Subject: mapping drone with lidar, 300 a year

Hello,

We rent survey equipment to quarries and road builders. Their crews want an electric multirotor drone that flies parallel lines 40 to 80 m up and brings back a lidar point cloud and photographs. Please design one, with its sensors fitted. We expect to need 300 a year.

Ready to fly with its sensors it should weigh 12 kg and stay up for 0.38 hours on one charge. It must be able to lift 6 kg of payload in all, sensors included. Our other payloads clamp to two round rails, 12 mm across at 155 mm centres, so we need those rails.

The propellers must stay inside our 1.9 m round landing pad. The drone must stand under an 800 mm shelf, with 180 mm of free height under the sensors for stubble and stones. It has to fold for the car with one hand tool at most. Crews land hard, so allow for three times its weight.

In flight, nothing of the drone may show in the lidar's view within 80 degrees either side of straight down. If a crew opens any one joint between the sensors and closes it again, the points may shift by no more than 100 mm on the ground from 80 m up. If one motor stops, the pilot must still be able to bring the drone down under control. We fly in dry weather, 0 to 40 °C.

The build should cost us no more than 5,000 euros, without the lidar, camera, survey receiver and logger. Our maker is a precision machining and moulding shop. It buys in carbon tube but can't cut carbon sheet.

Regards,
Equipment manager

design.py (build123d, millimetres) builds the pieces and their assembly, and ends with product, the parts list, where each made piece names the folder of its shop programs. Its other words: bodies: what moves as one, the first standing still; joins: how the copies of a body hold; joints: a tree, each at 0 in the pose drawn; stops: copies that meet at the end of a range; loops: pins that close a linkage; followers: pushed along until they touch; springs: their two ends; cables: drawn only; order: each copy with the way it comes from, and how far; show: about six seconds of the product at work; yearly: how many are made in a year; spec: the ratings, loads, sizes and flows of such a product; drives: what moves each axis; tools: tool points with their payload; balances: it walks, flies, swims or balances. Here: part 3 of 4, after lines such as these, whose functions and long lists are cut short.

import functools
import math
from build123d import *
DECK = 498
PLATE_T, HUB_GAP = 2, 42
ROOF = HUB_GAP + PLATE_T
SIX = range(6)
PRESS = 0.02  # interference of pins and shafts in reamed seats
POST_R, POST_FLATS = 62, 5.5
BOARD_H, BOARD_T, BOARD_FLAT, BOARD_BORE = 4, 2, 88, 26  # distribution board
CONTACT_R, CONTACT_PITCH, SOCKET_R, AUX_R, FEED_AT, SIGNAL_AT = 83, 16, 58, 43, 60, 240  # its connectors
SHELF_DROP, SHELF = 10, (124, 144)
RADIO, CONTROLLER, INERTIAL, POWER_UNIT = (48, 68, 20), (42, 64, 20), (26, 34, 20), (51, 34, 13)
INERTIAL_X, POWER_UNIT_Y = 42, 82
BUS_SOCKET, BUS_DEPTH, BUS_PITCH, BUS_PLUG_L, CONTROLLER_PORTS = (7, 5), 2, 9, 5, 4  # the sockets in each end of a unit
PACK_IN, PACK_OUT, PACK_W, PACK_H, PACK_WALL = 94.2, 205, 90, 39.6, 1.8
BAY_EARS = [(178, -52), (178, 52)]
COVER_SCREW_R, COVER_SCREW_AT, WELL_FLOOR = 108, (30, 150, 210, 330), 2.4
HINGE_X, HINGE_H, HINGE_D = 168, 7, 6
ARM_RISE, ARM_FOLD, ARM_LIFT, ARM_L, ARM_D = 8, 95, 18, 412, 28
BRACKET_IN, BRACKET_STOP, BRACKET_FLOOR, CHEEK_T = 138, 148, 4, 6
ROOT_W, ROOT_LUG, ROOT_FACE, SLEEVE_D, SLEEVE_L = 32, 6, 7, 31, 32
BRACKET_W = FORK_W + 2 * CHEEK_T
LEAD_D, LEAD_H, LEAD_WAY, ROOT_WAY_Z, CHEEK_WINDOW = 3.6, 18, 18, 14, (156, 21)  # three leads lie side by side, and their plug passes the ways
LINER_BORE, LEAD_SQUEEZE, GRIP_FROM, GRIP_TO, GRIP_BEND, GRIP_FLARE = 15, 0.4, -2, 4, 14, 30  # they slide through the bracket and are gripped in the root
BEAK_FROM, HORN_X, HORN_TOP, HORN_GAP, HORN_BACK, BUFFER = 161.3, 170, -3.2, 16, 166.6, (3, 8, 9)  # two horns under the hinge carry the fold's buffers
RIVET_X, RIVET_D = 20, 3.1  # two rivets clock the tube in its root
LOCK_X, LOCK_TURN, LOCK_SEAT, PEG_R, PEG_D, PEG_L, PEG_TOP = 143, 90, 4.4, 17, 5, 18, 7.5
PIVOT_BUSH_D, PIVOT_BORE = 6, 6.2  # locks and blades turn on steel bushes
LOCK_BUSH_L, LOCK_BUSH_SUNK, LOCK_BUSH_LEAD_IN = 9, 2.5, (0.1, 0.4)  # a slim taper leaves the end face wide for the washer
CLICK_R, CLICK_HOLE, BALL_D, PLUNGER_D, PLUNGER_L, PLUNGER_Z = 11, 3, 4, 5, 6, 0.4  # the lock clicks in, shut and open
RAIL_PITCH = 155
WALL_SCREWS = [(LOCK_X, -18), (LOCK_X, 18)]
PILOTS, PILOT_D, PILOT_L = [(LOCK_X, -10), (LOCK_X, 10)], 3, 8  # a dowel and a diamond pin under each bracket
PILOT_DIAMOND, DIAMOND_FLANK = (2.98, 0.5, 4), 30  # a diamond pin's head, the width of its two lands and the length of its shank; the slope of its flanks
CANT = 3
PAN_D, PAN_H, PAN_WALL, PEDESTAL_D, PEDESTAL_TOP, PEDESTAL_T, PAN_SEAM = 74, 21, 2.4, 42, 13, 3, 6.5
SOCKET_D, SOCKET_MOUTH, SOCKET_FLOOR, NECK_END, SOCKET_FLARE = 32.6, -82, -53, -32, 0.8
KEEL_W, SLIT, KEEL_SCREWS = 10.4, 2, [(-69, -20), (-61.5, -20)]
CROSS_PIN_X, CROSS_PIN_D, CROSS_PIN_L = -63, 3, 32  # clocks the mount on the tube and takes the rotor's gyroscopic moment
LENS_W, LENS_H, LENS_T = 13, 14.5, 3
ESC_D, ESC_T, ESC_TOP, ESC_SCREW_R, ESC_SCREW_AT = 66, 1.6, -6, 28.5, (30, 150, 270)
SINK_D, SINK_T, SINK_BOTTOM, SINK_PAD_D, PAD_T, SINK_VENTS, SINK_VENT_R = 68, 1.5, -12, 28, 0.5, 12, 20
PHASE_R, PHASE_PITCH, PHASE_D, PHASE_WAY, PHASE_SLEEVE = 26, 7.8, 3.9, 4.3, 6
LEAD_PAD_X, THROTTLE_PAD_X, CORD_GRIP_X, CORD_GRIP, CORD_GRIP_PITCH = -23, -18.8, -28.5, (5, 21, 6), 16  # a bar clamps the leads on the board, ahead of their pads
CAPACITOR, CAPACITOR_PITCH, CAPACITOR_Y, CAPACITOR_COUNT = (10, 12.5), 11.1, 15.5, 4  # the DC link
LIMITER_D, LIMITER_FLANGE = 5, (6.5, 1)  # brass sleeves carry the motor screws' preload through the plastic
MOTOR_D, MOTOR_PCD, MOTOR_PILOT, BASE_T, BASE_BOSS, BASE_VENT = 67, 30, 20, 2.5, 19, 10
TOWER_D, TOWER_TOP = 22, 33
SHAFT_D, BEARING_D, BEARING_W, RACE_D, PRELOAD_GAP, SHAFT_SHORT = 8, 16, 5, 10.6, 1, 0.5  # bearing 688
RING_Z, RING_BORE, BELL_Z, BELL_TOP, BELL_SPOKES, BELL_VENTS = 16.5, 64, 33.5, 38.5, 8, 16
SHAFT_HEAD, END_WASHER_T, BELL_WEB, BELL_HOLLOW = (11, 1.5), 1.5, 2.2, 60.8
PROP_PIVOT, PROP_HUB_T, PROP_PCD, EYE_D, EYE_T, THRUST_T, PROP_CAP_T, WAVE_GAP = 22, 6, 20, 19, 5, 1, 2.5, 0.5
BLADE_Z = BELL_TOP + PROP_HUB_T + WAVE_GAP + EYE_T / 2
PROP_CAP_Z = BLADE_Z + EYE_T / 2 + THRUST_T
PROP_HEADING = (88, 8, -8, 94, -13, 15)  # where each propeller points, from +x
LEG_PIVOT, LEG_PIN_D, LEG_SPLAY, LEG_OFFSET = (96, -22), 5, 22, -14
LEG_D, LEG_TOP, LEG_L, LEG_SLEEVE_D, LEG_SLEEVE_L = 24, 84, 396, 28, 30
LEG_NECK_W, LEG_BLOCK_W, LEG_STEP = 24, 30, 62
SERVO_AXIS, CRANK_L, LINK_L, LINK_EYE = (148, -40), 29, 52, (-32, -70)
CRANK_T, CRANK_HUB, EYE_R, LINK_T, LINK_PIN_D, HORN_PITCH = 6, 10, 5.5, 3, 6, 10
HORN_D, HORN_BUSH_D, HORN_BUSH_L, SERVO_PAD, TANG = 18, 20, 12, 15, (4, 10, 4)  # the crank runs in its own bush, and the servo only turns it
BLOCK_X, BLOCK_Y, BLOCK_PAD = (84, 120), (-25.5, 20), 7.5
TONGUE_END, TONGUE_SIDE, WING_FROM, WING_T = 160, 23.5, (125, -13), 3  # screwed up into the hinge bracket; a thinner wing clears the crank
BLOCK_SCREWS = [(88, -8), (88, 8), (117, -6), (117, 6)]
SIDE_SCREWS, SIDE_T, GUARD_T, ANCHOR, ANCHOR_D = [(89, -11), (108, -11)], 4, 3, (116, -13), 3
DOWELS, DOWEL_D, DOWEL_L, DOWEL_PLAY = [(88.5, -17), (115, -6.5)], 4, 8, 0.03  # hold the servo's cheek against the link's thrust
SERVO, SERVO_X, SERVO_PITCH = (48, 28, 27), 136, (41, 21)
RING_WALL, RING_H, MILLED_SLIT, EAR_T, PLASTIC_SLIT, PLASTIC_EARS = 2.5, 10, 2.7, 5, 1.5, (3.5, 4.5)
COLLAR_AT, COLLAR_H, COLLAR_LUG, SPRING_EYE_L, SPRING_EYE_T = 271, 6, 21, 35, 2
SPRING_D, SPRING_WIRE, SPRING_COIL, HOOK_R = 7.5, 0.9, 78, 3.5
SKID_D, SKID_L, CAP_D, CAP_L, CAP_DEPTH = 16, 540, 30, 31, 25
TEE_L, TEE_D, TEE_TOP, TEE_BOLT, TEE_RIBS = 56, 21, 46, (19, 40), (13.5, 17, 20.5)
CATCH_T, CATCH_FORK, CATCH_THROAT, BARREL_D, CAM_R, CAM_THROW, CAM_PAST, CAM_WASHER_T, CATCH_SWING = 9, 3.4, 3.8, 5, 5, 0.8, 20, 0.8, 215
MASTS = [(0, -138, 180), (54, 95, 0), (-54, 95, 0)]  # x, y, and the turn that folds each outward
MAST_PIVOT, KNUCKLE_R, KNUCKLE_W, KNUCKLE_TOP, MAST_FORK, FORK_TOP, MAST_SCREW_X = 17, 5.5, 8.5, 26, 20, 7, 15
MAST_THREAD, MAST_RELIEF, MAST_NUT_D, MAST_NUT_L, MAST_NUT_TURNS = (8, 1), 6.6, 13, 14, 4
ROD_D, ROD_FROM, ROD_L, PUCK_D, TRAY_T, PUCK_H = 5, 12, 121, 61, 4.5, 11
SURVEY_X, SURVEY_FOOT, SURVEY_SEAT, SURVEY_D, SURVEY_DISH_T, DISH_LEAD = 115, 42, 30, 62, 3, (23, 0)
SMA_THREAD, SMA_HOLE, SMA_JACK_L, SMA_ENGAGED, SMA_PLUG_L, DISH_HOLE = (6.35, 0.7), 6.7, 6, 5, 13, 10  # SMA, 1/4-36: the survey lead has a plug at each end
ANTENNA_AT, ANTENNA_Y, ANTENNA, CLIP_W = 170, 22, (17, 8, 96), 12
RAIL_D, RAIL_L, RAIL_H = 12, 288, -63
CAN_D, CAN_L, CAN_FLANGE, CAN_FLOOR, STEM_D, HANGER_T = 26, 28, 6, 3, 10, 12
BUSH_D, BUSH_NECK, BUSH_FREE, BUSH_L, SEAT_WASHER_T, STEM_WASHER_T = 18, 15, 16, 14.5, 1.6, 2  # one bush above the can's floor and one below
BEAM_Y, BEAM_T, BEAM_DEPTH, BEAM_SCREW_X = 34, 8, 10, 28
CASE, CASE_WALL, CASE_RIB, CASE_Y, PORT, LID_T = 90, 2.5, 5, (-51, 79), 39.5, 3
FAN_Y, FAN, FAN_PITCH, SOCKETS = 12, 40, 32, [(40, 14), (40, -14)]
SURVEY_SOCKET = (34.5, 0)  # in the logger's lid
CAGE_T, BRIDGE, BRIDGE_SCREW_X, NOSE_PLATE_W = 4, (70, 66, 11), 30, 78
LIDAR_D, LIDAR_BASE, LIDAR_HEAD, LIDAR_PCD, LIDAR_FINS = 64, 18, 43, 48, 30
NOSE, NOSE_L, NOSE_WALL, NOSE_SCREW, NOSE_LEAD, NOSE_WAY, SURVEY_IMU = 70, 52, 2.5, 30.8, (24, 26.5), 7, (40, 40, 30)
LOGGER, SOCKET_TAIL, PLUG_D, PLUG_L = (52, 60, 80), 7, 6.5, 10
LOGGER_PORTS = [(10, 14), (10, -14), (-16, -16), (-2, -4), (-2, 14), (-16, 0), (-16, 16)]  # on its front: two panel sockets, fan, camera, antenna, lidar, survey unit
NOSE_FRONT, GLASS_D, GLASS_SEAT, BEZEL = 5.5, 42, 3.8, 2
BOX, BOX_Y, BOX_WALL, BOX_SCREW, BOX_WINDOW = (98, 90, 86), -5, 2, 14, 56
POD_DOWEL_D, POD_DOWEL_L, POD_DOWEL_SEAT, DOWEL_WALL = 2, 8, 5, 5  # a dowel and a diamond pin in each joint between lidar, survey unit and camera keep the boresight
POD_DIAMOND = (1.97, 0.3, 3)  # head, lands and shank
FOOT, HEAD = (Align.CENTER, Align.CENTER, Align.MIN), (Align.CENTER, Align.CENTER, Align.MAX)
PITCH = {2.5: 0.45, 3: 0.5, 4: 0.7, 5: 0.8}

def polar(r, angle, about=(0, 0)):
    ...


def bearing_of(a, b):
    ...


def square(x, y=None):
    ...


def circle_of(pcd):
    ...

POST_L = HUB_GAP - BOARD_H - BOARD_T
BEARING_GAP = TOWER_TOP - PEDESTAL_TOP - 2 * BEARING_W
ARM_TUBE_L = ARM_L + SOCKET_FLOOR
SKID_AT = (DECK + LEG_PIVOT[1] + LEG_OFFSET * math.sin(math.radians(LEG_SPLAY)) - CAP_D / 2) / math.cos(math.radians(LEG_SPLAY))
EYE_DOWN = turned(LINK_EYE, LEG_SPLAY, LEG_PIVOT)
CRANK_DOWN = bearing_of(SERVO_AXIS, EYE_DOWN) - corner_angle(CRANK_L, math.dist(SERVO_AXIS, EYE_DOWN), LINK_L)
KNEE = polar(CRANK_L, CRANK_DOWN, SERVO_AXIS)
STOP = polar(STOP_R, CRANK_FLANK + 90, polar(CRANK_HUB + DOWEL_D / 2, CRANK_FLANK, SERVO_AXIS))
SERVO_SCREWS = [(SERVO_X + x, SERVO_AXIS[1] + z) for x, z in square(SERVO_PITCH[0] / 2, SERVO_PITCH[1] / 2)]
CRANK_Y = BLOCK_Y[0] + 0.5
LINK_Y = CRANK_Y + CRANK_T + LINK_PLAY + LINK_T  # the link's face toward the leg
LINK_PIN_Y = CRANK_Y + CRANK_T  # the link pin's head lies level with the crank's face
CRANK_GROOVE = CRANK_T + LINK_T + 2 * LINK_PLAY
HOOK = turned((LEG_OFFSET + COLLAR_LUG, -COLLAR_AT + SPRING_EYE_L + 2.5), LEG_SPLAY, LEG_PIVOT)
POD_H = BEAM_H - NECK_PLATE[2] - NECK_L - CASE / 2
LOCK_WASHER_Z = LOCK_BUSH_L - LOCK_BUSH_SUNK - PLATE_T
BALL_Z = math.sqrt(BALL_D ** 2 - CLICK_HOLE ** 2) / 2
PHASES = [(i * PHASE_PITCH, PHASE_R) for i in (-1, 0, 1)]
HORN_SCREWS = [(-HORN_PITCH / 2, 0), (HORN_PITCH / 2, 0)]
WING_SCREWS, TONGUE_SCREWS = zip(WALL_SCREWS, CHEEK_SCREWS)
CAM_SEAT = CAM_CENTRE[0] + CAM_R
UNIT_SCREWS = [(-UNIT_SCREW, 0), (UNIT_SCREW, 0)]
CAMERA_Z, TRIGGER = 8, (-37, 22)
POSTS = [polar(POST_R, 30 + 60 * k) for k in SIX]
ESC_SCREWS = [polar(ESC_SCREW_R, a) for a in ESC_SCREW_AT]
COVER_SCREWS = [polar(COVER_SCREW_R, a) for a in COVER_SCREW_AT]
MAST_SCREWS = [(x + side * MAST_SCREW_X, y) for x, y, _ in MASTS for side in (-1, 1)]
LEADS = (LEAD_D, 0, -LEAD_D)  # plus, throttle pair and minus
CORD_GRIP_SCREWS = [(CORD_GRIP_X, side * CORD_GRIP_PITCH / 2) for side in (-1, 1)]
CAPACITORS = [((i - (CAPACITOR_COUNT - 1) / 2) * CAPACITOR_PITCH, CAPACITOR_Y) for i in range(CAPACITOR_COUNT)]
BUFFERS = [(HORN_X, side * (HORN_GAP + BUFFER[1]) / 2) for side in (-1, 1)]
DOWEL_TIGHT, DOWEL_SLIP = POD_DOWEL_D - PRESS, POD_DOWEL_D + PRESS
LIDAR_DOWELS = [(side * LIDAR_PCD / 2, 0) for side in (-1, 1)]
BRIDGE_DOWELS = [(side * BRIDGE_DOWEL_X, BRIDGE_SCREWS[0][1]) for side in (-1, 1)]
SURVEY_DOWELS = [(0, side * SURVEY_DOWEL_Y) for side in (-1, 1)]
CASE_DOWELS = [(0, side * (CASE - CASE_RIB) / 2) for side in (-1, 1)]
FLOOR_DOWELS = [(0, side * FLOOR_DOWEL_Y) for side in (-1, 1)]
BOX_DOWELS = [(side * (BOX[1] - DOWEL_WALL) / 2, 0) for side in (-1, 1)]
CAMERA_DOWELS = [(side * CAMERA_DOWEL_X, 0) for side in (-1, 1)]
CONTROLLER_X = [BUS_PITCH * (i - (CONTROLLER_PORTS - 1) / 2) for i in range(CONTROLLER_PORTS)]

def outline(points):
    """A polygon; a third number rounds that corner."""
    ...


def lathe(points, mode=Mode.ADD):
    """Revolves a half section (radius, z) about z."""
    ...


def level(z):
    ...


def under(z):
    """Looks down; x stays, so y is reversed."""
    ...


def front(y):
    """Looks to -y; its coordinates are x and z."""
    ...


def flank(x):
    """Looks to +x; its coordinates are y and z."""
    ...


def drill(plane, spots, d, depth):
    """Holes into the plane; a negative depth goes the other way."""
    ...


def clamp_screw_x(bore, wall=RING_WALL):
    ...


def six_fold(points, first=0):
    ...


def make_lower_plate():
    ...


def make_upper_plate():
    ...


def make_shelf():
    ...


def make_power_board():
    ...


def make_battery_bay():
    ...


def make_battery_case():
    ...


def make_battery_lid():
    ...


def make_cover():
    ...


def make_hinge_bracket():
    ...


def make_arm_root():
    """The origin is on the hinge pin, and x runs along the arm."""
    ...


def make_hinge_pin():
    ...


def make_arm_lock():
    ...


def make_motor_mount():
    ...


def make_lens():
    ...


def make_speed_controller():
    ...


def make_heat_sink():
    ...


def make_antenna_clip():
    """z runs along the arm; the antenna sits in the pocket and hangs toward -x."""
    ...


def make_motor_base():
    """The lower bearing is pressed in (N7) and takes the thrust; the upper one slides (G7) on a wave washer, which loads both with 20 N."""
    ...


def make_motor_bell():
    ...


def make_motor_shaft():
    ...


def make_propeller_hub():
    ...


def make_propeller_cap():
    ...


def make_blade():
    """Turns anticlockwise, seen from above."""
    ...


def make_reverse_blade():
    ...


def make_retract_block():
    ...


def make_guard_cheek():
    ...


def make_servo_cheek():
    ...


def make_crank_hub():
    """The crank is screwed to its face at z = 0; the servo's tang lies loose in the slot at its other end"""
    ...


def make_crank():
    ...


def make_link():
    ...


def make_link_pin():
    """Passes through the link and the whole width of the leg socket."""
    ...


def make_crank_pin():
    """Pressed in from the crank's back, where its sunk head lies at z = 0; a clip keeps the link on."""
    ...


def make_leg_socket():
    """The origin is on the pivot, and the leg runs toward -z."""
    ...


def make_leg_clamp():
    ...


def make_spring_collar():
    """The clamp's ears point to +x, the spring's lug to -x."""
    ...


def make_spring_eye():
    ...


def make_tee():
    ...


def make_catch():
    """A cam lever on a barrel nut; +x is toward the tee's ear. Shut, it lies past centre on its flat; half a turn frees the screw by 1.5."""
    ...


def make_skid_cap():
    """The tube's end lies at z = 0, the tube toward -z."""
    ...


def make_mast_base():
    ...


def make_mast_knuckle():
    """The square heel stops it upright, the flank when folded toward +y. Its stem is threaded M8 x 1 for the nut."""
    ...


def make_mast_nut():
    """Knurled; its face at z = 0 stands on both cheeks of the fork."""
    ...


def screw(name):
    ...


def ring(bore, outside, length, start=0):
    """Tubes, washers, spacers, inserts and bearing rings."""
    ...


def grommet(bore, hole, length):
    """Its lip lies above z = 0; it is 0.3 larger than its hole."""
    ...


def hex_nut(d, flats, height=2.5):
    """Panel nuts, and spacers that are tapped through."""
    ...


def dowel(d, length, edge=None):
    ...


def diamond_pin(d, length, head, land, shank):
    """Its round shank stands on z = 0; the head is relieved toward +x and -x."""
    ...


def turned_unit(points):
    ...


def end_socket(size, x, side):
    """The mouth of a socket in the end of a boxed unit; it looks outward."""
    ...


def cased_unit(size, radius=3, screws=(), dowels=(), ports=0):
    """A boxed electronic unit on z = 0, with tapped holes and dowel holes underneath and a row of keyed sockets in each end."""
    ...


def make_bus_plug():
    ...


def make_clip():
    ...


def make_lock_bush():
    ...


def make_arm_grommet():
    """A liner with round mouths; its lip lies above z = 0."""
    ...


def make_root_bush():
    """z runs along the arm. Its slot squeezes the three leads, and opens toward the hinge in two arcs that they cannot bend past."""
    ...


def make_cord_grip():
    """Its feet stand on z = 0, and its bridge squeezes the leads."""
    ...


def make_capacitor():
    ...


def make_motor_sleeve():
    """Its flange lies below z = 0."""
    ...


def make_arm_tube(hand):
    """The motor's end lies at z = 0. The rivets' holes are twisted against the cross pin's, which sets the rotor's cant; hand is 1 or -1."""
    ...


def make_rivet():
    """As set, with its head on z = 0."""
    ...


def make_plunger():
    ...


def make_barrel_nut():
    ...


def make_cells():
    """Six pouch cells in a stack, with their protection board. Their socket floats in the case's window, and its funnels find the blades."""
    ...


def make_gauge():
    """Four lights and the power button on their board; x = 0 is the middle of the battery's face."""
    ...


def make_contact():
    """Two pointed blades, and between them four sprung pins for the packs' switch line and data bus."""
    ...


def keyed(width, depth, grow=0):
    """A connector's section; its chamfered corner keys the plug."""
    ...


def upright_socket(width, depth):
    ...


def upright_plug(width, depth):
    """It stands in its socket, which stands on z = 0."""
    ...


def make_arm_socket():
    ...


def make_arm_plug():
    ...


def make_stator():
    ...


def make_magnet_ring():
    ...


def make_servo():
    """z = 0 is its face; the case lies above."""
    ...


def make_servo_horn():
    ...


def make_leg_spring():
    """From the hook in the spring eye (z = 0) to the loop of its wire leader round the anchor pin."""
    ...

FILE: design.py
def make_radio_antenna():
    width, thick, length = ANTENNA
    with BuildPart() as antenna:
        Box(length, thick, width, align=(Align.MAX, Align.CENTER, Align.CENTER))
        fillet(antenna.edges(), 2)
        for side in (-1, 1):  # recesses of its hinge
            drill(front(side * thick / 2), [(-23, 0)], 9, -side * 0.6)
    return antenna.part


def make_lidar_base():
    with BuildPart() as base:
        lathe([(0, 0), (LIDAR_D / 2, 0), (LIDAR_D / 2, LIDAR_BASE), (6.03, LIDAR_BASE), (6.03, 6), (0, 6)])
        with Locations((0, 0, 2)), PolarLocations(LIDAR_D / 2, LIDAR_FINS):
            Box(5, 3, LIDAR_BASE - 4, align=FOOT, mode=Mode.SUBTRACT)
        drill(level(0), circle_of(LIDAR_PCD), 3, -8)
        drill(level(0), LIDAR_DOWELS, DOWEL_SLIP, -POD_DOWEL_SEAT - 1)
    return base.part


def make_lidar_window():
    """It stands still, and seals the head in."""
    r, top = LIDAR_D / 2, LIDAR_BASE + LIDAR_HEAD + 1
    return turned_unit([(r - 1.5, LIDAR_BASE), (r, LIDAR_BASE), (r, top + 1.5, 3), (0, top + 1.5), (0, top), (r - 1.5, top, 1.5)])


def make_lidar_head():
    r, z = LIDAR_D / 2 - 2.5, LIDAR_BASE + 0.5
    with BuildPart() as head:
        lathe([(0, 6), (6, 6), (6, z), (r, z), (r, z + LIDAR_HEAD, 3), (0, z + LIDAR_HEAD)])
        drill(front(-r), [(-11, z + LIDAR_HEAD / 2), (11, z + LIDAR_HEAD / 2)], 18, 9)  # lenses of the lasers and the detectors
    return head.part


def make_logger():
    with BuildPart() as logger:
        add(cased_unit(LOGGER, screws=UNIT_SCREWS))
        for port in LOGGER_PORTS:
            extrude(level(LOGGER[2] - 4) * Pos(*port) * keyed(4, 4), 4, mode=Mode.SUBTRACT)
    return logger.part


def make_logger_plug():
    with BuildPart() as plug:
        add(dowel(PLUG_D, PLUG_L, 0.3))
        extrude(keyed(4, 4, PRESS), 4, dir=(0, 0, -1))
    return plug.part


def make_fan():
    with BuildPart() as fan:
        extrude(outline([(*p, 3) for p in square(FAN / 2)]), 10)
        add(ring(20, FAN - 2, 10), mode=Mode.SUBTRACT)
        with Locations((0, 0, 5)), PolarLocations(14.5, 7):
            Box(10.6, 9, 0.8, rotation=(35, 0, 0))
        drill(level(10), square(FAN_PITCH / 2), 3, 10)
    return fan.part


def make_camera():
    """z = 0 is the face that is screwed to the plate; the lens looks toward -y."""
    with BuildPart() as camera:
        add(cased_unit((64, 42, 82), screws=UNIT_SCREWS, dowels=CAMERA_DOWELS))
        with Locations(front(-21)), Locations((0, BOX[0] / 2)):
            Cylinder(24, 26, align=FOOT)
    return camera.part


# ---------------------------------------------------------------- places


def at(point, way=(0, 0, 1)):
    """A place whose z points along way."""
    return Plane(point, z_dir=way).location


def diamond_at(holes, z, way):
    """A diamond pin's place in the second of two holes: its lands lie square to the line from the dowel in the first."""
    return Plane((*holes[1], z), Vector(holes[1]) - Vector(holes[0]), way).location


UP, DOWN, LEFT, RIGHT, FORE, AFT = (0, 0, 1), (0, 0, -1), (-1, 0, 0), (1, 0, 0), (0, -1, 0), (0, 1, 0)
HUB = Pos(0, 0, DECK)
CORNERS = [HUB * Rot(0, 0, 60 * k) for k in SIX]
BAYS = [HUB * Rot(0, 0, 30 + 60 * k) for k in SIX]
ARMS = [c * Pos(HINGE_X, 0, HINGE_H) * Rot(0, -ARM_RISE, 0) for c in CORNERS]
MOUNTS = [a * Pos(ARM_L, 0, ARM_LIFT) * Rot(CANT * (-1) ** k, 0, 0) for k, a in enumerate(ARMS)]
ROTORS = [m * Rot(0, 0, PROP_HEADING[k] - 60 * k) for k, m in enumerate(MOUNTS)]
BLADES = [r * Rot(0, 0, turn) * Pos(PROP_PIVOT, 0, BLADE_Z) for r in ROTORS for turn in (0, 180)]
LOCKS = [c * Pos(LOCK_X, 0, ROOF) for c in CORNERS]

FEED, SIGNAL = (HUB * Rot(0, 0, a) * Pos(AUX_R, 0, BOARD_H + BOARD_T) * Rot(0, 0, 90) for a in (FEED_AT, SIGNAL_AT))
CLIPS = [ARMS[k] * Plane((ANTENNA_AT, 0, ARM_LIFT), UP, LEFT).location for k in (0, 3)]
SIDES = [CORNERS[0], CORNERS[3]]
LEGS = [s * Pos(LEG_PIVOT[0], 0, LEG_PIVOT[1]) * Rot(0, -LEG_SPLAY, 0) for s in SIDES]
CRANKS = [s * front(CRANK_Y).location * Pos(*SERVO_AXIS) * Rot(0, 0, CRANK_DOWN) for s in SIDES]
LINKS = [s * front(LINK_Y).location * Pos(*KNEE) * Rot(0, 0, bearing_of(KNEE, EYE_DOWN)) for s in SIDES]
CHEEKS = [s * front(BLOCK_Y[0]).location for s in SIDES]
SERVOS = [c * Pos(0, 0, SERVO_PAD) for c in CHEEKS]
LEG_CLAMPS = [leg * Pos(LEG_OFFSET, 0, -LEG_TOP - LEG_SLEEVE_L) * Rot(0, 0, 90) for leg in LEGS]
COLLARS = [leg * Pos(LEG_OFFSET, 0, -COLLAR_AT) * Rot(180, 0, 180) for leg in LEGS]
TEES = [leg * Pos(LEG_OFFSET, 0, -SKID_AT) for leg in LEGS]
CATCHES = [t * flank(TEE_BOLT[0]).location * Pos(-KEEL_W / 2 - CAM_WASHER_T - CAM_SEAT, TEE_BOLT[1]) for t in TEES]
SPRINGS = [s * Pos(HOOK[0], 0, HOOK[1]) * Rot(0, 90 - bearing_of(HOOK, ANCHOR), 0) for s in SIDES]
MAST_BASES = [HUB * Pos(x, y, ROOF) * Rot(0, 0, turn) for x, y, turn in MASTS]
KNUCKLES = [b * Pos(0, 0, MAST_PIVOT) for b in MAST_BASES]
RODS = [HUB * Pos(x, y, ROOF + MAST_PIVOT) for x, y, _ in MASTS]
TRAYS = [r * Pos(0, 0, ROD_FROM + ROD_L) for r in RODS]
SURVEY = HUB * Pos(SURVEY_X, 0, ROOF)
DISH = SURVEY * Pos(0, 0, SURVEY_SEAT + ROD_L)
DAMPED = (1, 2, 4, 5)  # the arms under whose brackets the dampers hang
CANS = [CORNERS[k] * Pos(RAIL_PITCH, 0, -PLATE_T) for k in DAMPED]
HANGERS = [HUB * Pos(*polar(RAIL_PITCH, 60 * k), RAIL_H) * Rot(0, 0, 180 * (k in (2, 4))) * Rot(90, 0, 0) for k in DAMPED]
RAILS = [HUB * at((side * RAIL_PITCH / 2, 0, RAIL_H), AFT) for side in (1, -1)]
BEAMS = [HUB * Pos(0, side * BEAM_Y, RAIL_H) * Rot(90, 0, 0) for side in (1, -1)]
POD = HUB * Pos(0, 0, POD_H)
LIDAR_PLATE = POD * front(CASE_Y[0]).location
LIDAR = LIDAR_PLATE * Pos(0, 0, CAGE_T)
NOSE_PLATE = LIDAR * Pos(0, 0, BRIDGE[1])
LOGGER_LID = POD * front(CASE_Y[1] + LID_T).location
LOGGER_FACE = LOGGER_LID * Pos(0, 0, LID_T + LOGGER[2])
CAMERA_BOX = POD * Pos(0, BOX_Y, -CASE / 2 - BOX[2] / 2)
CAMERA_PLATE = CAMERA_BOX * flank(-BOX[0] / 2 - LID_T).location
CAMERA_LID = CAMERA_BOX * flank(BOX[0] / 2).location
# The pod's pinned joints: the place, its two holes, where the pins' pressed ends lie, and the way the pins point
POD_JOINTS = [(LIDAR_PLATE, CASE_DOWELS, -POD_DOWEL_SEAT, UP), (LIDAR_PLATE, LIDAR_DOWELS, 0, UP), (LIDAR_PLATE, BRIDGE_DOWELS, CAGE_T + POD_DOWEL_SEAT, DOWN),
              (NOSE_PLATE, BRIDGE_DOWELS, -POD_DOWEL_SEAT, UP), (NOSE_PLATE, SURVEY_DOWELS, 0, UP), (CAMERA_BOX, FLOOR_DOWELS, BOX[2] / 2 + POD_DOWEL_SEAT, DOWN),
              (CAMERA_PLATE, BOX_DOWELS, LID_T + POD_DOWEL_SEAT, DOWN), (CAMERA_PLATE, [(x, CAMERA_Z) for x, _ in CAMERA_DOWELS], 0, UP)]
POD_DOWEL_PLACES = [place * at((*holes[0], z), toward) for place, holes, z, toward in POD_JOINTS]
POD_DIAMOND_PLACES = [place * diamond_at(holes, z, toward) for place, holes, z, toward in POD_JOINTS]
POD_PLUG = HUB * Pos(40, -84, -57) * Rot(0, 0, -90)
SURVEY_JACK = LOGGER_LID * at((*SURVEY_SOCKET, 0), DOWN)
COAX_PLUGS = [DISH * at((*DISH_LEAD, SURVEY_DISH_T - SMA_JACK_L), DOWN), SURVEY_JACK * Pos(0, 0, PLUG_L)]
# From left to right, in front: power board, radio, front puck, right inertial unit. Behind: left inertial unit, left puck, power unit, right puck. Then one on each inertial unit
BUS_PLUGS = [*(HUB * Pos(0, 0, ROOF) * end_socket(CONTROLLER, x, side).location for side in (-1, 1) for x in CONTROLLER_X),
             *(HUB * Pos(side * INERTIAL_X, 0, ROOF) * end_socket(INERTIAL, 0, -side).location for side in (1, -1))]
DUST_CAP = POD * at((76, SOCKETS[1][0], 30), (0.4, 0, 1))
EAR_FACE, PLASTIC_EAR_FACE = MILLED_SLIT / 2 + EAR_T, PLASTIC_SLIT / 2 + PLASTIC_EARS[0]


def copies(part, places, *within):
    """One copy at each place, or at each of the spots within each place."""
    return [place * spot * part for place in places for spot in within or [Location()]]


def spots(points, z, way=UP):
    return [at((x, y, z), way) for x, y in points]


def across(points, y, way):
    return [at((x, y, z), way) for x, z in points]


def female(d, points, z0, z1):
    return [{"male": False, "d": d, "pitch": PITCH[d], "from": [x, y, z0], "to": [x, y, z1]} for x, y in points]


def fine(male, d, pitch, z0, z1):
    return [{"male": male, "d": d, "pitch": pitch, "from": [0, 0, z0], "to": [0, 0, z1]}]


BLACK, RED, CARBON, SILVER = "#1c1d1f plastic", "#d8283c plastic", "#26282b plastic", "aluminium"
ANODISED, RED_ANODISED = "black anodised", "red anodised"
AL, NYLON, LAMINATE, STAINLESS = "aluminium 6061-T6", "PA6-GF30", "phenolic laminate", "stainless steel 303"
MADE = {
    "Lower plate": (AL, ANODISED), "Upper plate": (AL, ANODISED), "Shelf": (LAMINATE, CARBON), "Power board": ("FR4", BLACK),
    "Battery bay": (NYLON, BLACK), "Battery case": ("PC-ABS V0", "#2e3034 plastic"), "Battery lid": ("PC-ABS V0", "#2e3034 plastic"), "Cover": ("ASA", "#26282c plastic"),
    "Hinge bracket": (AL, ANODISED), "Arm root": (AL, ANODISED), "Hinge pin": (STAINLESS, "stainless steel"), "Arm lock": (NYLON, RED), "Motor mount": (NYLON, BLACK),
    "Lens": ("PC", "white plastic"), "Speed controller": ("FR4", BLACK), "Heat sink": (AL, ANODISED), "Antenna clip": ("PA12", BLACK),
    "Motor base": (AL, ANODISED), "Motor bell": (AL, ANODISED), "Motor shaft": (STAINLESS, "stainless steel"),
    "Propeller hub": (AL, ANODISED), "Propeller cap": (AL, ANODISED), "Blade": (NYLON, "#2b2d30 plastic"), "Reverse blade": (NYLON, "#2b2d30 plastic"),
    "Retract block": (AL, ANODISED), "Guard cheek": (AL, ANODISED), "Servo cheek": (AL, ANODISED), "Crank hub": (STAINLESS, "stainless steel"), "Crank": ("aluminium 7075-T6", ANODISED), "Link": (AL, ANODISED), "Link pin": (STAINLESS, "stainless steel"),
    "Leg socket": (AL, ANODISED), "Leg clamp": (AL, ANODISED), "Spring collar": ("PA12", BLACK), "Spring eye": (AL, ANODISED), "Tee": (NYLON, BLACK), "Catch": (AL, RED_ANODISED), "Skid cap": ("rubber EPDM", "black rubber"),
    "Mast base": (AL, ANODISED), "Mast knuckle": (AL, ANODISED), "Mast nut": (AL, ANODISED), "Puck tray": ("ASA", BLACK), "Survey foot": (AL, ANODISED), "Survey dish": (AL, ANODISED),
    "Damper can": (AL, SILVER), "Hanger": (AL, SILVER), "Cross beam": (AL, ANODISED), "Neck plate": (AL, ANODISED), "Neck": (AL, ANODISED),
    "Logger case": ("aluminium 6063-T6", SILVER), "Logger lid": (AL, SILVER), "Lidar plate": (AL, RED_ANODISED), "Bridge": (AL, RED_ANODISED), "Nose plate": (AL, RED_ANODISED), "Nose case": (AL, SILVER),
    "Camera box": ("aluminium 6063-T6", ANODISED), "Camera plate": (AL, SILVER), "Camera lid": (AL, SILVER), "Crank pin": (STAINLESS, "stainless steel")}
# Every screw that goes into metal is set with thread locker, which isn't listed as a join
SCREWS = {
    "Bracket screw": "ISO7380 M3x8", "Top screw": "ISO7380 M3x8", "Post screw": "ISO7045 M3x25", "Bay screw": "TAPPING 2.2x9.5", "Cover screw": "ISO7380 M3x6", "Lock screw": "ISO7380 M4x16",
    "Keel screw": "ISO4762 M3x10", "Sink screw": "TAPPING 2.2x13", "Clip screw": "TAPPING 2.2x9.5", "Grip screw": "TAPPING 2.2x6.5", "Motor screw": "ISO7380 M3x10", "End screw": "ISO7380 M4x8", "Hub screw": "ISO4762 M3x8",
    "Blade screw": "ISO7380 M4x14", "Cap screw": "ISO7380 M3x8", "Block screw": "ISO7380 M3x8", "Cheek screw": "ISO7380 M3x10", "Servo screw": "ISO4762 M2.5x35", "Crank screw": "ISO10642 M3x10",
    "Tongue screw": "ISO10642 M3x16", "Wing screw": "ISO10642 M3x12",
    "Leg screw": "ISO4762 M3x12", "Collar screw": "TAPPING 2.2x9.5", "Eye screw": "TAPPING 2.2x6.5", "Tee screw": "ISO4762 M3x20", "Mast screw": "ISO7380 M3x8", "Knuckle screw": "ISO4762 M3x20",
    "Survey screw": "ISO7380 M4x8", "Damper screw": "ISO4762 M3x14", "Stem screw": "ISO7380 M5x10", "Rail screw": "ISO4762 M3x12", "Beam screw": "ISO7380 M4x12", "Neck screw": "ISO4762 M4x50",
    "Case screw": "ISO7380 M3x10", "Lid screw": "ISO7380 M3x10", "Logger screw": "ISO7380 M3x8", "Fan screw": "ISO7380 M3x10", "Lidar screw": "ISO7380 M3x10", "Bridge screw": "ISO10642 M3x10",
    "Nose screw": "ISO7380 M3x10", "Front screw": "ISO7380 M3x10", "Box screw": "ISO7380 M4x6", "Side screw": "ISO7380 M3x10", "Camera screw": "ISO7380 M3x8"}
STANDARD = {"Hinge clip": "DIN6799 5", "Link clip": "DIN6799 5", "Keel insert": "INSERT M3x4", "Tee insert": "INSERT M3x4", "Cover nut": "CLINCH M3", "Lock washer": "ISO7089 M4", "Bracket dowel": f"ISO2338 {PILOT_D}x{PILOT_L}", "Bearing outer": "BEARING 688", "Bearing inner": "BEARING 688",
            "Leg pin": "ISO2338 5x45", "Anchor pin": "ISO2338 3x45", "Stop pin": f"ISO2338 {DOWEL_D}x{DOWEL_L}", "Cheek dowel": f"ISO2338 {DOWEL_D}x{DOWEL_L}", "Pod dowel": f"ISO2338 {POD_DOWEL_D}x{POD_DOWEL_L}"}


def unit(name, finish, grams, material="ABS", **more):
    return {"bought": name, "finish": finish, "grams": grams, "material": material, **more}


def carbon_tube(outside, bore, length, work=""):
    return unit(f"carbon fibre tube {outside} x {bore}, {length} long{work}", CARBON, round(1.55e-3 * math.pi / 4 * (outside ** 2 - bore ** 2) * length), "carbon fibre")


def steel_spacer(bore, outside, length, work=""):
    return unit(f"steel spacer {outside:g} x {bore:g} x {length:g}{work}", "stainless steel", round(7.9e-3 * math.pi / 4 * (outside ** 2 - bore ** 2) * length, 1), "stainless steel 303")


def locating_pin(d, length, head, land, shank, grams):
    return unit(f"hardened diamond locating pin {d} x {length}, shank m6 x {shank}, head {head} h6, lands {land}", "stainless steel", grams, "stainless steel 420")


def hex_spacer(length):
    return unit(f"aluminium hexagon spacer M3 x {length}, tapped through", ANODISED, round(0.05 * length, 1), AL, threads=female(3, [(0, 0)], 0, length))


PLUNGER = f"press-in ball plunger {PLUNGER_D} x {PLUNGER_L}, ball {BALL_D}, with spring, 8 to 14 N"
MOTOR, SERVO_NAME = "frameless brushless motor 6010, 130 rpm/V, 48 V 25 A", "retract servo 7.4 V, 3.4 N m, 300 degrees, metal gears and position sensor"
LIDAR_NAME, SURVEY_NAME = "spinning lidar in a sealed window, 16 channels, 18 V 8 W, with motor and encoder", "dual-band survey GNSS antenna 5 V with SMA socket"
PACK_NAME = "LiPo battery 6S 22.2 V 4.5 Ah with protection, switch, balancer, thermistor, isolated data bus and floating socket"
UNITS = {
    "Arm tube": carbon_tube(ARM_D, ARM_D - 2, ARM_TUBE_L, f", cross-drilled at both ends, the holes {CANT} degrees apart, right hand"),
    "Reverse arm tube": carbon_tube(ARM_D, ARM_D - 2, ARM_TUBE_L, f", cross-drilled at both ends, the holes {CANT} degrees apart, left hand"),
    "Root rivet": unit("aluminium blind rivet ISO 15977 3 x 6", ANODISED, 0.3, "aluminium 5052-H32", set=True),
    "Leg tube": carbon_tube(LEG_D, LEG_D - 2, LEG_L), "Skid": carbon_tube(SKID_D, SKID_D - 2, SKID_L),
    "Rail": carbon_tube(RAIL_D, RAIL_D - 2, RAIL_L), "Mast rod": carbon_tube(ROD_D, ROD_D - 2, ROD_L), "Rail plug": unit("ribbed tube end plug 12", BLACK, 1, "HDPE"),
    "Post": hex_spacer(POST_L), "Board spacer": hex_spacer(BOARD_H), "Shelf spacer": hex_spacer(SHELF_DROP),
    "Damper bush": unit(f"stepped silicone isolator bush {BUSH_D} x {STEM_D}, 20 Shore A, free length {BUSH_FREE}, 7.5 N/mm", "#dcdde2 plastic", 3, "silicone"),
    "Seat washer": unit(f"small washer ISO 7092 10.5 x {BUSH_D} x {SEAT_WASHER_T}", "stainless steel", 2.1, "stainless steel 304"),
    "Catch washer": unit(f"large washer ISO 7093 3.2 x 9 x {CAM_WASHER_T}", "stainless steel", 0.3, "stainless steel 304"),
    "Catch nut": unit(f"barrel nut M3, {BARREL_D} x {CATCH_T}", "stainless steel", 1.1, STAINLESS, threads=[{"male": False, "d": 3, "pitch": PITCH[3], "from": [-2, 0, CATCH_T / 2], "to": [2, 0, CATCH_T / 2]}]),
    "End washer": unit(f"brass shim washer 4.2 x 10 x {END_WASHER_T}", "brass", 0.8, "brass C360"),
    "Stem washer": unit(f"large washer ISO 7094 5.5 x {BUSH_D} x {STEM_WASHER_T}", "stainless steel", 3.6, "stainless steel 304"), "Thermal pad": unit("self-adhesive thermal pad 28 x 0.6", "grey rubber", 0.8, "silicone"),
    "Lock plunger": unit(PLUNGER, "stainless steel", 0.4, STAINLESS), "Lock ball": unit(PLUNGER, "stainless steel", 0.3, "stainless steel 420"),
    "Blade washer": unit(f"wave spring washer {PIVOT_BORE} x 15 x 0.12, free height 0.85, 55 N/mm", "stainless steel", 0.1, "stainless spring steel 301"),
    "Preload washer": unit("wave spring washer 12.4 x 15.8 x 0.2 for bearing 688, free height 1.6, 32 N/mm", "blackened steel", 0.1, "spring steel"),
    "Thrust washer": unit(f"PTFE washer {PIVOT_BORE} x 15 x {THRUST_T}", "#3a3d42 plastic", 0.3, "PTFE"), "Bearing spacer": steel_spacer(SHAFT_D + 0.2, RACE_D - 0.2, BEARING_GAP),
    "Lock bush": steel_spacer(4.2, PIVOT_BUSH_D, LOCK_BUSH_L, ", one end chamfered"), "Blade bush": steel_spacer(4.2, PIVOT_BUSH_D, WAVE_GAP + EYE_T + THRUST_T),
    "Horn bush": unit(f"sintered bronze bush {HORN_D} x {HORN_BUSH_D} x {HORN_BUSH_L}", "brass", 5, "phosphor bronze"),
    "Peg": unit(f"hardened dowel pin ISO 8734 {PEG_D} x {PEG_L}", "stainless steel", 2.7, "stainless steel 420"),
    "Bracket diamond pin": locating_pin(PILOT_D, PILOT_L, *PILOT_DIAMOND, 0.35), "Pod diamond pin": locating_pin(POD_DOWEL_D, POD_DOWEL_L, *POD_DIAMOND, 0.14),
    "Cross pin": unit(f"coiled spring pin ISO 8750 {CROSS_PIN_D} x {CROSS_PIN_L}", "blackened steel", 1.2, "spring steel"),
    "Arm grommet": unit(f"split nylon liner bush {LEAD_WAY} x {LINER_BORE}, round mouths", BLACK, 1, "PA6"),
    "Root bush": unit(f"split rubber strain relief bush {LEAD_WAY} with bell mouth, for flat cable {len(LEADS) * LEAD_D:g} x {LEAD_D}", "black rubber", 3, "rubber"),
    "Cord grip": unit(f"nylon cord grip bar for flat cable {len(LEADS) * LEAD_D:g} x {LEAD_D}, holes at {CORD_GRIP_PITCH}", "white plastic", 0.5, "PA6"),
    "Fold buffer": unit("self-adhesive polyurethane buffer pad {2} x {1} x {0}, 90 Shore A".format(*BUFFER), "black rubber", 0.3, "rubber"),
    "Link capacitor": unit("hybrid polymer capacitor 100 uF 63 V, {} x {}, 12 milliohms, 3.5 A ripple at 24 kHz".format(*CAPACITOR), SILVER, 1.5, AL),
    "Motor sleeve": unit(f"flanged brass compression limiter for M3, {LIMITER_D} x {PEDESTAL_T}, knurled", "brass", 0.5, "brass C360"),
    "Hub grommet": unit(f"rubber grommet {BOARD_BORE} x 22", "black rubber", 0.7, "rubber"), "Nose grommet": unit(f"split rubber grommet {NOSE_WAY} x 3", "black rubber", 0.2, "rubber"),
    "Phase sleeve": unit(f"rubber cable sleeve {PHASE_SLEEVE} x {PHASE_WAY}", "black rubber", 0.1, "rubber"), "Mast sleeve": unit("elastomer heat-shrink sleeve 9, lined with adhesive", "black rubber", 0.2, "rubber"),
    "Camera grommet": unit("rubber grommet 12 x 9", "black rubber", 0.5, "rubber"), "Nose glass": unit(f"smoked glass disc {GLASS_D} x 1.5", "#3d3a4c plastic", 5, "glass"),
    "Cells": unit(PACK_NAME, SILVER, 520), "Gauge": unit("charge gauge with four lights and push button", "#85888f plastic", 5),
    "Battery contact": unit("battery connector, 2 blades of 60 A and 4 sprung data pins", BLACK, 8, "PA6"), "Arm socket": unit("keyed board socket, 2 + 2 poles, 45 A", "#d9a520 plastic", 4, "PA6"),
    "Arm plug": unit("keyed cable plug, 2 + 2 poles, 45 A", "#d9a520 plastic", 4, "PA6"),
    "Feed socket": unit("keyed board socket, 2 poles, 15 A", "#d9a520 plastic", 1, "PA6"), "Feed plug": unit("keyed cable plug, 2 poles, 15 A", "#d9a520 plastic", 1, "PA6"),
    "Signal socket": unit("keyed board socket, 13 poles, pitch 2", "white plastic", 1, "PA6"), "Signal plug": unit("keyed cable plug, 13 poles, pitch 2", "white plastic", 1, "PA6"),
    "Bus plug": unit("keyed cable plug, 4 to 13 poles, latching", "white plastic", 0.4, "PA6"),
    "Logger plug": unit("keyed push-pull cable plug, size 00", "chrome", 3, "brass C360"), "Dust cap": unit("dust cap for a panel socket, on its cord", "black rubber", 1, "rubber"),
    "Flight controller": unit("flight controller with inertial unit and barometer, 9 V 5 W", "#3a3d42 paint", 66), "Inertial unit": unit("redundant inertial unit 9 V", "#3a3d42 paint", 40),
    "Power unit": unit("power module, 52 V to 18 V 3 A, 9 V 2 A and 7.4 V 6 A", "#3a3d42 paint", 45), "Radio": unit("2.4 GHz control and video radio, 9 V 8 W", ANODISED, 70),
    "Radio antenna": unit("2.4 GHz dipole antenna", BLACK, 12), "Puck": unit("GNSS and compass puck 9 V", "white plastic", 40),
    "Survey antenna": unit(SURVEY_NAME, BLACK, 70, threads=[{"male": True, "d": SMA_THREAD[0], "pitch": SMA_THREAD[1], "from": [*DISH_LEAD, -SMA_JACK_L], "to": [*DISH_LEAD, 0]}]),
    "Survey radome": unit(SURVEY_NAME, "#ecd9c8 plastic", 15),
    "Stator": unit(MOTOR, "copper", 108, "copper"), "Magnet ring": unit(MOTOR, "blackened steel", 58, "mild steel S235"),
    "Servo": unit(SERVO_NAME, ANODISED, 72, AL), "Servo horn": unit(SERVO_NAME, "stainless steel", 3, STAINLESS),
    "Leg spring": unit(f"extension spring {SPRING_D} x {SPRING_WIRE}, free length 52, 0.35 N/mm, with wire leader", "stainless steel", 8, "stainless steel 304"),
    "Lidar base": unit(LIDAR_NAME, ANODISED, 170, AL, threads=female(3, circle_of(LIDAR_PCD), 0, 8)), "Lidar head": unit(LIDAR_NAME, BLACK, 235, "PC"),
    "Lidar window": unit(LIDAR_NAME, "#14261f plastic", 25, "PC"),
    "Survey unit": unit("survey inertial unit 5 V 2 W", "#c8792a paint", 75, AL, threads=female(3, UNIT_SCREWS, 0, 8)),
    "Logger": unit("logging computer with GNSS receiver and storage, 18 V 15 W", ANODISED, 380, AL, threads=female(3, UNIT_SCREWS, 0, 8)),
    "Camera": unit("mapping camera 24 MP with 16 mm lens, 8 V 4 W", BLACK, 260, threads=female(3, UNIT_SCREWS, 0, 8)),
    "Fan": unit("fan 40 x 10, 12 V 1 W", BLACK, 15, threads=female(3, square(FAN_PITCH / 2), 0, 10)),
    "Pod plug": unit("keyed cable plug and socket XT30", "#d9a520 plastic", 3, "PA6"),
    "Pod socket": unit("push-pull panel socket M12 x 1, keyed", BLACK, 9, AL, threads=fine(True, 12, 1, -SOCKET_TAIL, 0)), "Socket nut": unit("panel nut M12 x 1", "brass", 2, "brass C360", threads=fine(False, 12, 1, 0, 2.5)),
    "Trigger socket": unit("SMA bulkhead socket", "brass", 3, "brass C360", threads=fine(True, *SMA_THREAD, -SOCKET_TAIL, 0)),
    "Survey socket": unit("SMA bulkhead socket", "brass", 3, "brass C360", threads=fine(True, *SMA_THREAD, -SOCKET_TAIL, 0) + fine(True, *SMA_THREAD, 2, PLUG_L)),
    **dict.fromkeys(("Trigger nut", "Survey nut"), unit("panel nut 1/4-36", "brass", 0.5, "brass C360", threads=fine(False, *SMA_THREAD, 0, 2.5))),
    "Coax plug": unit("SMA crimp plug", "brass", 2.5, "brass C360", threads=fine(False, *SMA_THREAD, -SMA_ENGAGED, 0))}
pieces = {name: {"folder": name.lower().replace(" ", "_"), "material": material, "finish": finish} for name, (material, finish) in MADE.items()}
pieces["Front mount"] = {**pieces["Motor mount"], "finish": RED}
pieces["Front sink"] = {**pieces["Heat sink"], "finish": RED_ANODISED}
pieces["Mast knuckle"]["threads"], pieces["Mast nut"]["threads"] = fine(True, *MAST_THREAD, KNUCKLE_R + 2, KNUCKLE_TOP), fine(False, *MAST_THREAD, 0, MAST_NUT_L)
pieces |= {name: {"bought": size} for name, size in (SCREWS | STANDARD).items()} | UNITS

if __name__ == "__main__":
    bolt = {name: screw(size) for name, size in SCREWS.items()}
    mount, sink = make_motor_mount(), make_heat_sink()
    bearings = [Pos(0, 0, PEDESTAL_TOP), Pos(0, 0, TOWER_TOP - BEARING_W)]
    clamp_x, rail_x = clamp_screw_x(LEG_SLEEVE_D), clamp_screw_x(RAIL_D, 3)
    clip = make_clip()
    tube_end = Plane((SOCKET_FLOOR, 0, 0), UP, LEFT).location
    assembly = Compound(children=[
        HUB * Pos(0, 0, -PLATE_T) * make_lower_plate(),  # Lower plate-1
        HUB * Pos(0, 0, HUB_GAP) * make_upper_plate(),  # Upper plate-1
        HUB * Pos(0, 0, -2 * PLATE_T - SHELF_DROP) * make_shelf(),  # Shelf-1
        HUB * Pos(0, 0, BOARD_H) * make_power_board(),  # Power board-1
        *copies(hex_nut(3, POST_FLATS, POST_L), [HUB], *spots(POSTS, BOARD_H + BOARD_T)),  # Post
        *copies(hex_nut(3, POST_FLATS, BOARD_H), [HUB], *spots(POSTS, 0)),  # Board spacer
        *copies(hex_nut(3, POST_FLATS, SHELF_DROP), [HUB], *spots(POSTS, -PLATE_T - SHELF_DROP)),  # Shelf spacer
        HUB * grommet(22, BOARD_BORE, PLATE_T),  # Hub grommet-1
        *copies(bolt["Post screw"], [HUB], *spots(POSTS, -2 * PLATE_T - SHELF_DROP, DOWN)),  # Post screw
        *copies(bolt["Top screw"], [HUB], *spots(six_fold(WALL_SCREWS) + POSTS, ROOF)),  # Top screw
        *copies(make_contact(), BAYS, Pos(CONTACT_R, 0, BOARD_H + BOARD_T)),  # Battery contact
        *copies(make_arm_socket(), CORNERS, Pos(SOCKET_R, 0, BOARD_H + BOARD_T)),  # Arm socket
        *copies(make_arm_plug(), CORNERS, Pos(SOCKET_R, 0, BOARD_H + BOARD_T)),  # Arm plug
        FEED * upright_socket(9, 4),  # Feed socket-1
        FEED * upright_plug(9, 4),  # Feed plug-1
        SIGNAL * upright_socket(26, 3),  # Signal socket-1
        SIGNAL * upright_plug(26, 3),  # Signal plug-1
        HUB * Pos(0, 0, ROOF) * cased_unit(CONTROLLER, ports=CONTROLLER_PORTS),  # Flight controller-1
        *copies(cased_unit(INERTIAL, ports=1), [HUB], Pos(INERTIAL_X, 0, ROOF), Pos(-INERTIAL_X, 0, ROOF)),  # Inertial unit
        *copies(make_bus_plug(), BUS_PLUGS),  # Bus plug
        HUB * Pos(0, POWER_UNIT_Y, ROOF) * cased_unit(POWER_UNIT, ports=5),  # Power unit-1
        HUB * under(-2 * PLATE_T - SHELF_DROP).location * cased_unit(RADIO, ports=4),  # Radio-1
        HUB * Pos(0, 0, ROOF) * make_cover(),  # Cover-1
        *copies(turned_unit([(1.5, -0.9), (2.1, -0.9), (2.1, 0), (3.15, 0), (3.15, 1.5), (1.5, 1.5)]), [HUB], *spots(COVER_SCREWS, HUB_GAP, DOWN)),  # Cover nut
        *copies(bolt["Cover screw"], [HUB], *spots(COVER_SCREWS, ROOF + WELL_FLOOR)),  # Cover screw
        *copies(make_battery_bay(), BAYS),  # Battery bay
        *copies(bolt["Bay screw"], BAYS, *spots(BAY_EARS, -PLATE_T, DOWN)),  # Bay screw
        *copies(make_battery_case(), BAYS),  # Battery case
        *copies(make_battery_lid(), BAYS, Pos(0, 0, PACK_H - PACK_WALL)),  # Battery lid
        *copies(make_cells(), BAYS, Pos(0, 0, PACK_WALL)),  # Cells
        *copies(make_gauge(), BAYS, flank(PACK_OUT - 3.3).location * Pos(0, PACK_H / 2, 0)),  # Gauge
        *copies(make_hinge_bracket(), CORNERS),  # Hinge bracket
        *copies(dowel(PILOT_D, PILOT_L), CORNERS, *spots(PILOTS[:1], -PILOT_L / 2)),  # Bracket dowel
        *copies(diamond_pin(PILOT_D, PILOT_L, *PILOT_DIAMOND), CORNERS, diamond_at(PILOTS, PILOT_L / 2, DOWN)),  # Bracket diamond pin
        *copies(Box(*BUFFER, align=(Align.MIN, Align.CENTER, Align.MAX)), CORNERS, *(Pos(x, y, HORN_TOP) for x, y in BUFFERS)),  # Fold buffer
        *copies(make_arm_grommet(), CORNERS, at((BRACKET_IN, 0, LEAD_H), LEFT)),  # Arm grommet
        *copies(bolt["Bracket screw"], [CORNERS[k] for k in DAMPED], *spots(WALL_SCREWS, -PLATE_T, DOWN)),  # Bracket screw
        *copies(make_hinge_pin(), CORNERS, at((HINGE_X, -BRACKET_W / 2, HINGE_H), FORE)),  # Hinge pin
        *copies(clip, CORNERS, Plane((HINGE_X, BRACKET_W / 2 + 0.15, HINGE_H), LEFT, AFT).location),  # Hinge clip
        *copies(make_arm_lock(), LOCKS),  # Arm lock
        *copies(make_plunger(), LOCKS, Pos(-CLICK_R, 0, PLUNGER_Z)),  # Lock plunger
        *copies(Sphere(BALL_D / 2), LOCKS, Pos(-CLICK_R, 0, BALL_Z)),  # Lock ball
        *copies(make_lock_bush(), LOCKS, Pos(0, 0, LOCK_WASHER_Z - LOCK_BUSH_L)),  # Lock bush
        *copies(ring(4.3, 9, 0.8), LOCKS, Pos(0, 0, LOCK_WASHER_Z)),  # Lock washer
        *copies(bolt["Lock screw"], LOCKS, Pos(0, 0, LOCK_WASHER_Z + 0.8)),  # Lock screw
        *copies(make_arm_root(), ARMS),  # Arm root
        *copies(make_root_bush(), ARMS, flank(0).location * Pos(0, ROOT_WAY_Z)),  # Root bush
        *copies(make_rivet(), ARMS, *(at((RIVET_X, side * SLEEVE_D / 2, ARM_LIFT), (0, side, 0)) for side in (-1, 1))),  # Root rivet
        *copies(dowel(PEG_D, PEG_L), LOCKS, Pos(PEG_R, 0, PEG_TOP - PEG_L)),  # Peg

        *copies(make_arm_tube(1), MOUNTS[::2], tube_end),  # Arm tube
        *copies(make_arm_tube(-1), MOUNTS[1::2], tube_end),  # Reverse arm tube
        *copies(dowel(CROSS_PIN_D, CROSS_PIN_L), MOUNTS, at((CROSS_PIN_X, -CROSS_PIN_L / 2, 0), AFT)),  # Cross pin
        *copies(mount, MOUNTS[:4]),  # Motor mount
        *copies(mount, MOUNTS[4:]),  # Front mount
        *copies(ring(3, 4, 4, -4), MOUNTS, *across(KEEL_SCREWS, KEEL_W / 2 - 0.1, AFT)),  # Keel insert
        *copies(bolt["Keel screw"], MOUNTS, *across(KEEL_SCREWS, -KEEL_W / 2, FORE)),  # Keel screw
        *copies(make_lens(), MOUNTS, flank(PAN_D / 2 - LENS_T + 0.2).location),  # Lens
        *copies(make_speed_controller(), MOUNTS, Pos(0, 0, ESC_TOP - ESC_T)),  # Speed controller
        *copies(make_capacitor(), MOUNTS, *spots(CAPACITORS, ESC_TOP)),  # Link capacitor
        *copies(make_cord_grip(), MOUNTS, Pos(CORD_GRIP_X, 0, ESC_TOP)),  # Cord grip
        *copies(bolt["Grip screw"], MOUNTS, *spots(CORD_GRIP_SCREWS, ESC_TOP - ESC_T, DOWN)),  # Grip screw
        *copies(turned_unit([(0, 0), (SINK_PAD_D / 2, 0), (SINK_PAD_D / 2, PAD_T + 0.1), (0, PAD_T + 0.1)]), MOUNTS, Pos(0, 0, ESC_TOP - ESC_T - PAD_T)),  # Thermal pad
        *copies(sink, MOUNTS[:4], Pos(0, 0, SINK_BOTTOM)),  # Heat sink
        *copies(sink, MOUNTS[4:], Pos(0, 0, SINK_BOTTOM)),  # Front sink
        *copies(bolt["Sink screw"], MOUNTS, *spots(ESC_SCREWS, SINK_BOTTOM, DOWN)),  # Sink screw
        *copies(make_antenna_clip(), CLIPS),  # Antenna clip
        *copies(bolt["Clip screw"], CLIPS, at((clamp_screw_x(ARM_D, 2), -PLASTIC_EAR_FACE, 0), FORE)),  # Clip screw
        *copies(make_radio_antenna(), CLIPS, Pos(6, ANTENNA_Y, 0)),  # Radio antenna
        *copies(make_motor_base(), MOUNTS),  # Motor base
        *copies(make_motor_sleeve(), MOUNTS, *spots(circle_of(MOTOR_PCD), PEDESTAL_TOP - PEDESTAL_T)),  # Motor sleeve
        *copies(bolt["Motor screw"], MOUNTS, *spots(circle_of(MOTOR_PCD), PEDESTAL_TOP - PEDESTAL_T - LIMITER_FLANGE[1], DOWN)),  # Motor screw
        *copies(ring(PHASE_WAY, PHASE_SLEEVE + 0.3, BASE_T), MOUNTS, *spots(PHASES, PEDESTAL_TOP)),  # Phase sleeve
        *copies(make_stator(), MOUNTS),  # Stator
        *copies(ring(RACE_D + 0.1, BEARING_D, BEARING_W), MOUNTS, *bearings),  # Bearing outer
        *copies(ring(SHAFT_D, RACE_D, BEARING_W), MOUNTS, *bearings),  # Bearing inner
        *copies(ring(SHAFT_D + 0.2, RACE_D - 0.2, BEARING_GAP), MOUNTS, Pos(0, 0, PEDESTAL_TOP + BEARING_W)),  # Bearing spacer
        *copies(ring(12.4, BEARING_D - 0.2, PRELOAD_GAP), MOUNTS, Pos(0, 0, TOWER_TOP - BEARING_W - PRELOAD_GAP)),  # Preload washer
        *copies(make_motor_shaft(), ROTORS),  # Motor shaft
        *copies(make_motor_bell(), ROTORS),  # Motor bell
        *copies(make_magnet_ring(), ROTORS),  # Magnet ring
        *copies(ring(4.2, 10, END_WASHER_T), ROTORS, Pos(0, 0, PEDESTAL_TOP - END_WASHER_T)),  # End washer
        *copies(bolt["End screw"], ROTORS, at((0, 0, PEDESTAL_TOP - END_WASHER_T), DOWN)),  # End screw
        *copies(make_propeller_hub(), ROTORS, Pos(0, 0, BELL_TOP)),  # Propeller hub
        *copies(bolt["Hub screw"], ROTORS, *spots(circle_of(PROP_PCD), BELL_TOP + PROP_HUB_T / 2)),  # Hub screw
        *copies(ring(4.2, PIVOT_BUSH_D, WAVE_GAP + EYE_T + THRUST_T), BLADES, Pos(0, 0, -EYE_T / 2 - WAVE_GAP)),  # Blade bush
        *copies(ring(PIVOT_BORE, 15, WAVE_GAP), BLADES, Pos(0, 0, -EYE_T / 2 - WAVE_GAP)),  # Blade washer
        *copies(ring(PIVOT_BORE, 15, THRUST_T), BLADES, Pos(0, 0, EYE_T / 2)),  # Thrust washer
        *copies(make_blade(), [b for i, b in enumerate(BLADES) if i // 2 % 2 == 0]),  # Blade
        *copies(make_reverse_blade(), [b for i, b in enumerate(BLADES) if i // 2 % 2]),  # Reverse blade
        *copies(make_propeller_cap(), ROTORS, Pos(0, 0, PROP_CAP_Z)),  # Propeller cap
        *copies(bolt["Blade screw"], BLADES, Pos(0, 0, PROP_CAP_Z + PROP_CAP_T - BLADE_Z)),  # Blade screw
        *copies(bolt["Cap screw"], ROTORS, Pos(0, 0, PROP_CAP_Z + PROP_CAP_T)),  # Cap screw
        *copies(make_retract_block(), SIDES),  # Retract block
        *copies(bolt["Block screw"], SIDES, *spots(BLOCK_SCREWS, 0)),  # Block screw
        *copies(bolt["Tongue screw"], SIDES, *spots(TONGUE_SCREWS, -PLATE_T - BLOCK_PAD, DOWN)),  # Tongue screw
        *copies(bolt["Wing screw"], SIDES, *spots(WING_SCREWS, -PLATE_T - WING_T, DOWN)),  # Wing screw
        *copies(dowel(LEG_PIN_D, 45), SIDES, *across([LEG_PIVOT], BLOCK_Y[0] + 0.25, AFT)),  # Leg pin
        *copies(dowel(ANCHOR_D, 45), SIDES, *across([ANCHOR], BLOCK_Y[0] + 0.25, AFT)),  # Anchor pin
        *copies(make_guard_cheek(), SIDES, front(BLOCK_Y[1] + GUARD_T).location),  # Guard cheek
        *copies(make_servo_cheek(), CHEEKS),  # Servo cheek
        *copies(bolt["Cheek screw"], SIDES, *across(SIDE_SCREWS, BLOCK_Y[0] - SIDE_T, FORE), *across(SIDE_SCREWS, BLOCK_Y[1] + GUARD_T, AFT)),  # Cheek screw
        *copies(dowel(DOWEL_D, DOWEL_L), CHEEKS, *spots(DOWELS, SIDE_T - DOWEL_L)),  # Cheek dowel
        *copies(dowel(DOWEL_D, DOWEL_L), CHEEKS, Pos(*STOP, SIDE_T - DOWEL_L)),  # Stop pin
        *copies(ring(HORN_D, HORN_BUSH_D + 2 * PRESS, HORN_BUSH_L), CHEEKS, Pos(*SERVO_AXIS)),  # Horn bush
        *copies(make_servo(), SERVOS, Pos(SERVO_X, SERVO_AXIS[1])),  # Servo
        *copies(bolt["Servo screw"], SERVOS, *spots(SERVO_SCREWS, SERVO[2])),  # Servo screw
        *copies(make_servo_horn(), CRANKS, Pos(0, 0, SERVO_PAD + 0.5)),  # Servo horn
        *copies(make_crank_hub(), CRANKS),  # Crank hub
        *copies(make_crank(), CRANKS, Pos(0, 0, -CRANK_T)),  # Crank
        *copies(bolt["Crank screw"], CRANKS, *spots(HORN_SCREWS, -CRANK_T, DOWN)),  # Crank screw
        *copies(make_link(), LINKS),  # Link
        *copies(make_crank_pin(), CRANKS, at((CRANK_L, 0, 0), DOWN)),  # Crank pin
        *copies(make_link_pin(), LEGS, *across([LINK_EYE], LINK_PIN_Y, FORE)),  # Link pin
        *copies(clip, CRANKS, Plane((CRANK_L, 0, -CRANK_GROOVE - 0.05), LEFT, DOWN).location),  # Link clip
        *copies(clip, LEGS, Plane((LINK_EYE[0], LEG_BLOCK_W / 2 + 0.15, LINK_EYE[1]), RIGHT, AFT).location),  # Link clip
        *copies(make_leg_socket(), LEGS),  # Leg socket
        *copies(make_leg_clamp(), LEG_CLAMPS),  # Leg clamp
        *copies(bolt["Leg screw"], LEG_CLAMPS, at((clamp_x, -EAR_FACE, RING_H / 2), FORE)),  # Leg screw
        *copies(ring(LEG_D - 2, LEG_D, LEG_L), LEGS, at((LEG_OFFSET, 0, -LEG_TOP), DOWN)),  # Leg tube
        *copies(make_spring_collar(), COLLARS),  # Spring collar
        *copies(bolt["Collar screw"], COLLARS, at((clamp_screw_x(LEG_D), -PLASTIC_EAR_FACE, 0), FORE)),  # Collar screw
        *copies(make_spring_eye(), LEGS, Pos(LEG_OFFSET + COLLAR_LUG, 0, -COLLAR_AT) * front(SPRING_EYE_T / 2).location),  # Spring eye
        *copies(bolt["Eye screw"], COLLARS, at((-COLLAR_LUG, SPRING_EYE_T / 2, 0), AFT)),  # Eye screw
        *copies(make_leg_spring(), SPRINGS),  # Leg spring
        *copies(make_tee(), TEES),  # Tee
        *copies(ring(3, 4, 4, -4), TEES, *across([TEE_BOLT], KEEL_W / 2 - 0.1, AFT)),  # Tee insert
        *copies(bolt["Tee screw"], TEES, *across([TEE_BOLT], KEEL_W / 2, AFT)),  # Tee screw
        *copies(make_catch(), CATCHES),  # Catch
        *copies(make_barrel_nut(), CATCHES, Pos(0, 0, -CATCH_T / 2)),  # Catch nut
        *copies(ring(3.2, 9, CAM_WASHER_T), CATCHES, at((CAM_SEAT, 0, 0), RIGHT)),  # Catch washer
        *copies(ring(SKID_D - 2, SKID_D, SKID_L), TEES, at((0, -SKID_L / 2, 0), AFT)),  # Skid
        *copies(make_skid_cap(), TEES, at((0, -SKID_L / 2, 0), FORE), at((0, SKID_L / 2, 0), AFT)),  # Skid cap
        *copies(make_mast_base(), MAST_BASES),  # Mast base
        *copies(bolt["Mast screw"], [HUB], *spots(MAST_SCREWS, HUB_GAP, DOWN)),  # Mast screw
        *copies(make_mast_knuckle(), KNUCKLES),  # Mast knuckle
        *copies(make_mast_nut(), KNUCKLES, Pos(0, 0, FORK_TOP)),  # Mast nut
        *copies(bolt["Knuckle screw"], KNUCKLES, at((MAST_FORK / 2, 0, 0), RIGHT)),  # Knuckle screw
        *copies(rod := ring(ROD_D - 2, ROD_D, ROD_L), RODS, Pos(0, 0, ROD_FROM)),  # Mast rod
        SURVEY * Pos(0, 0, SURVEY_SEAT) * rod,  # Mast rod-4
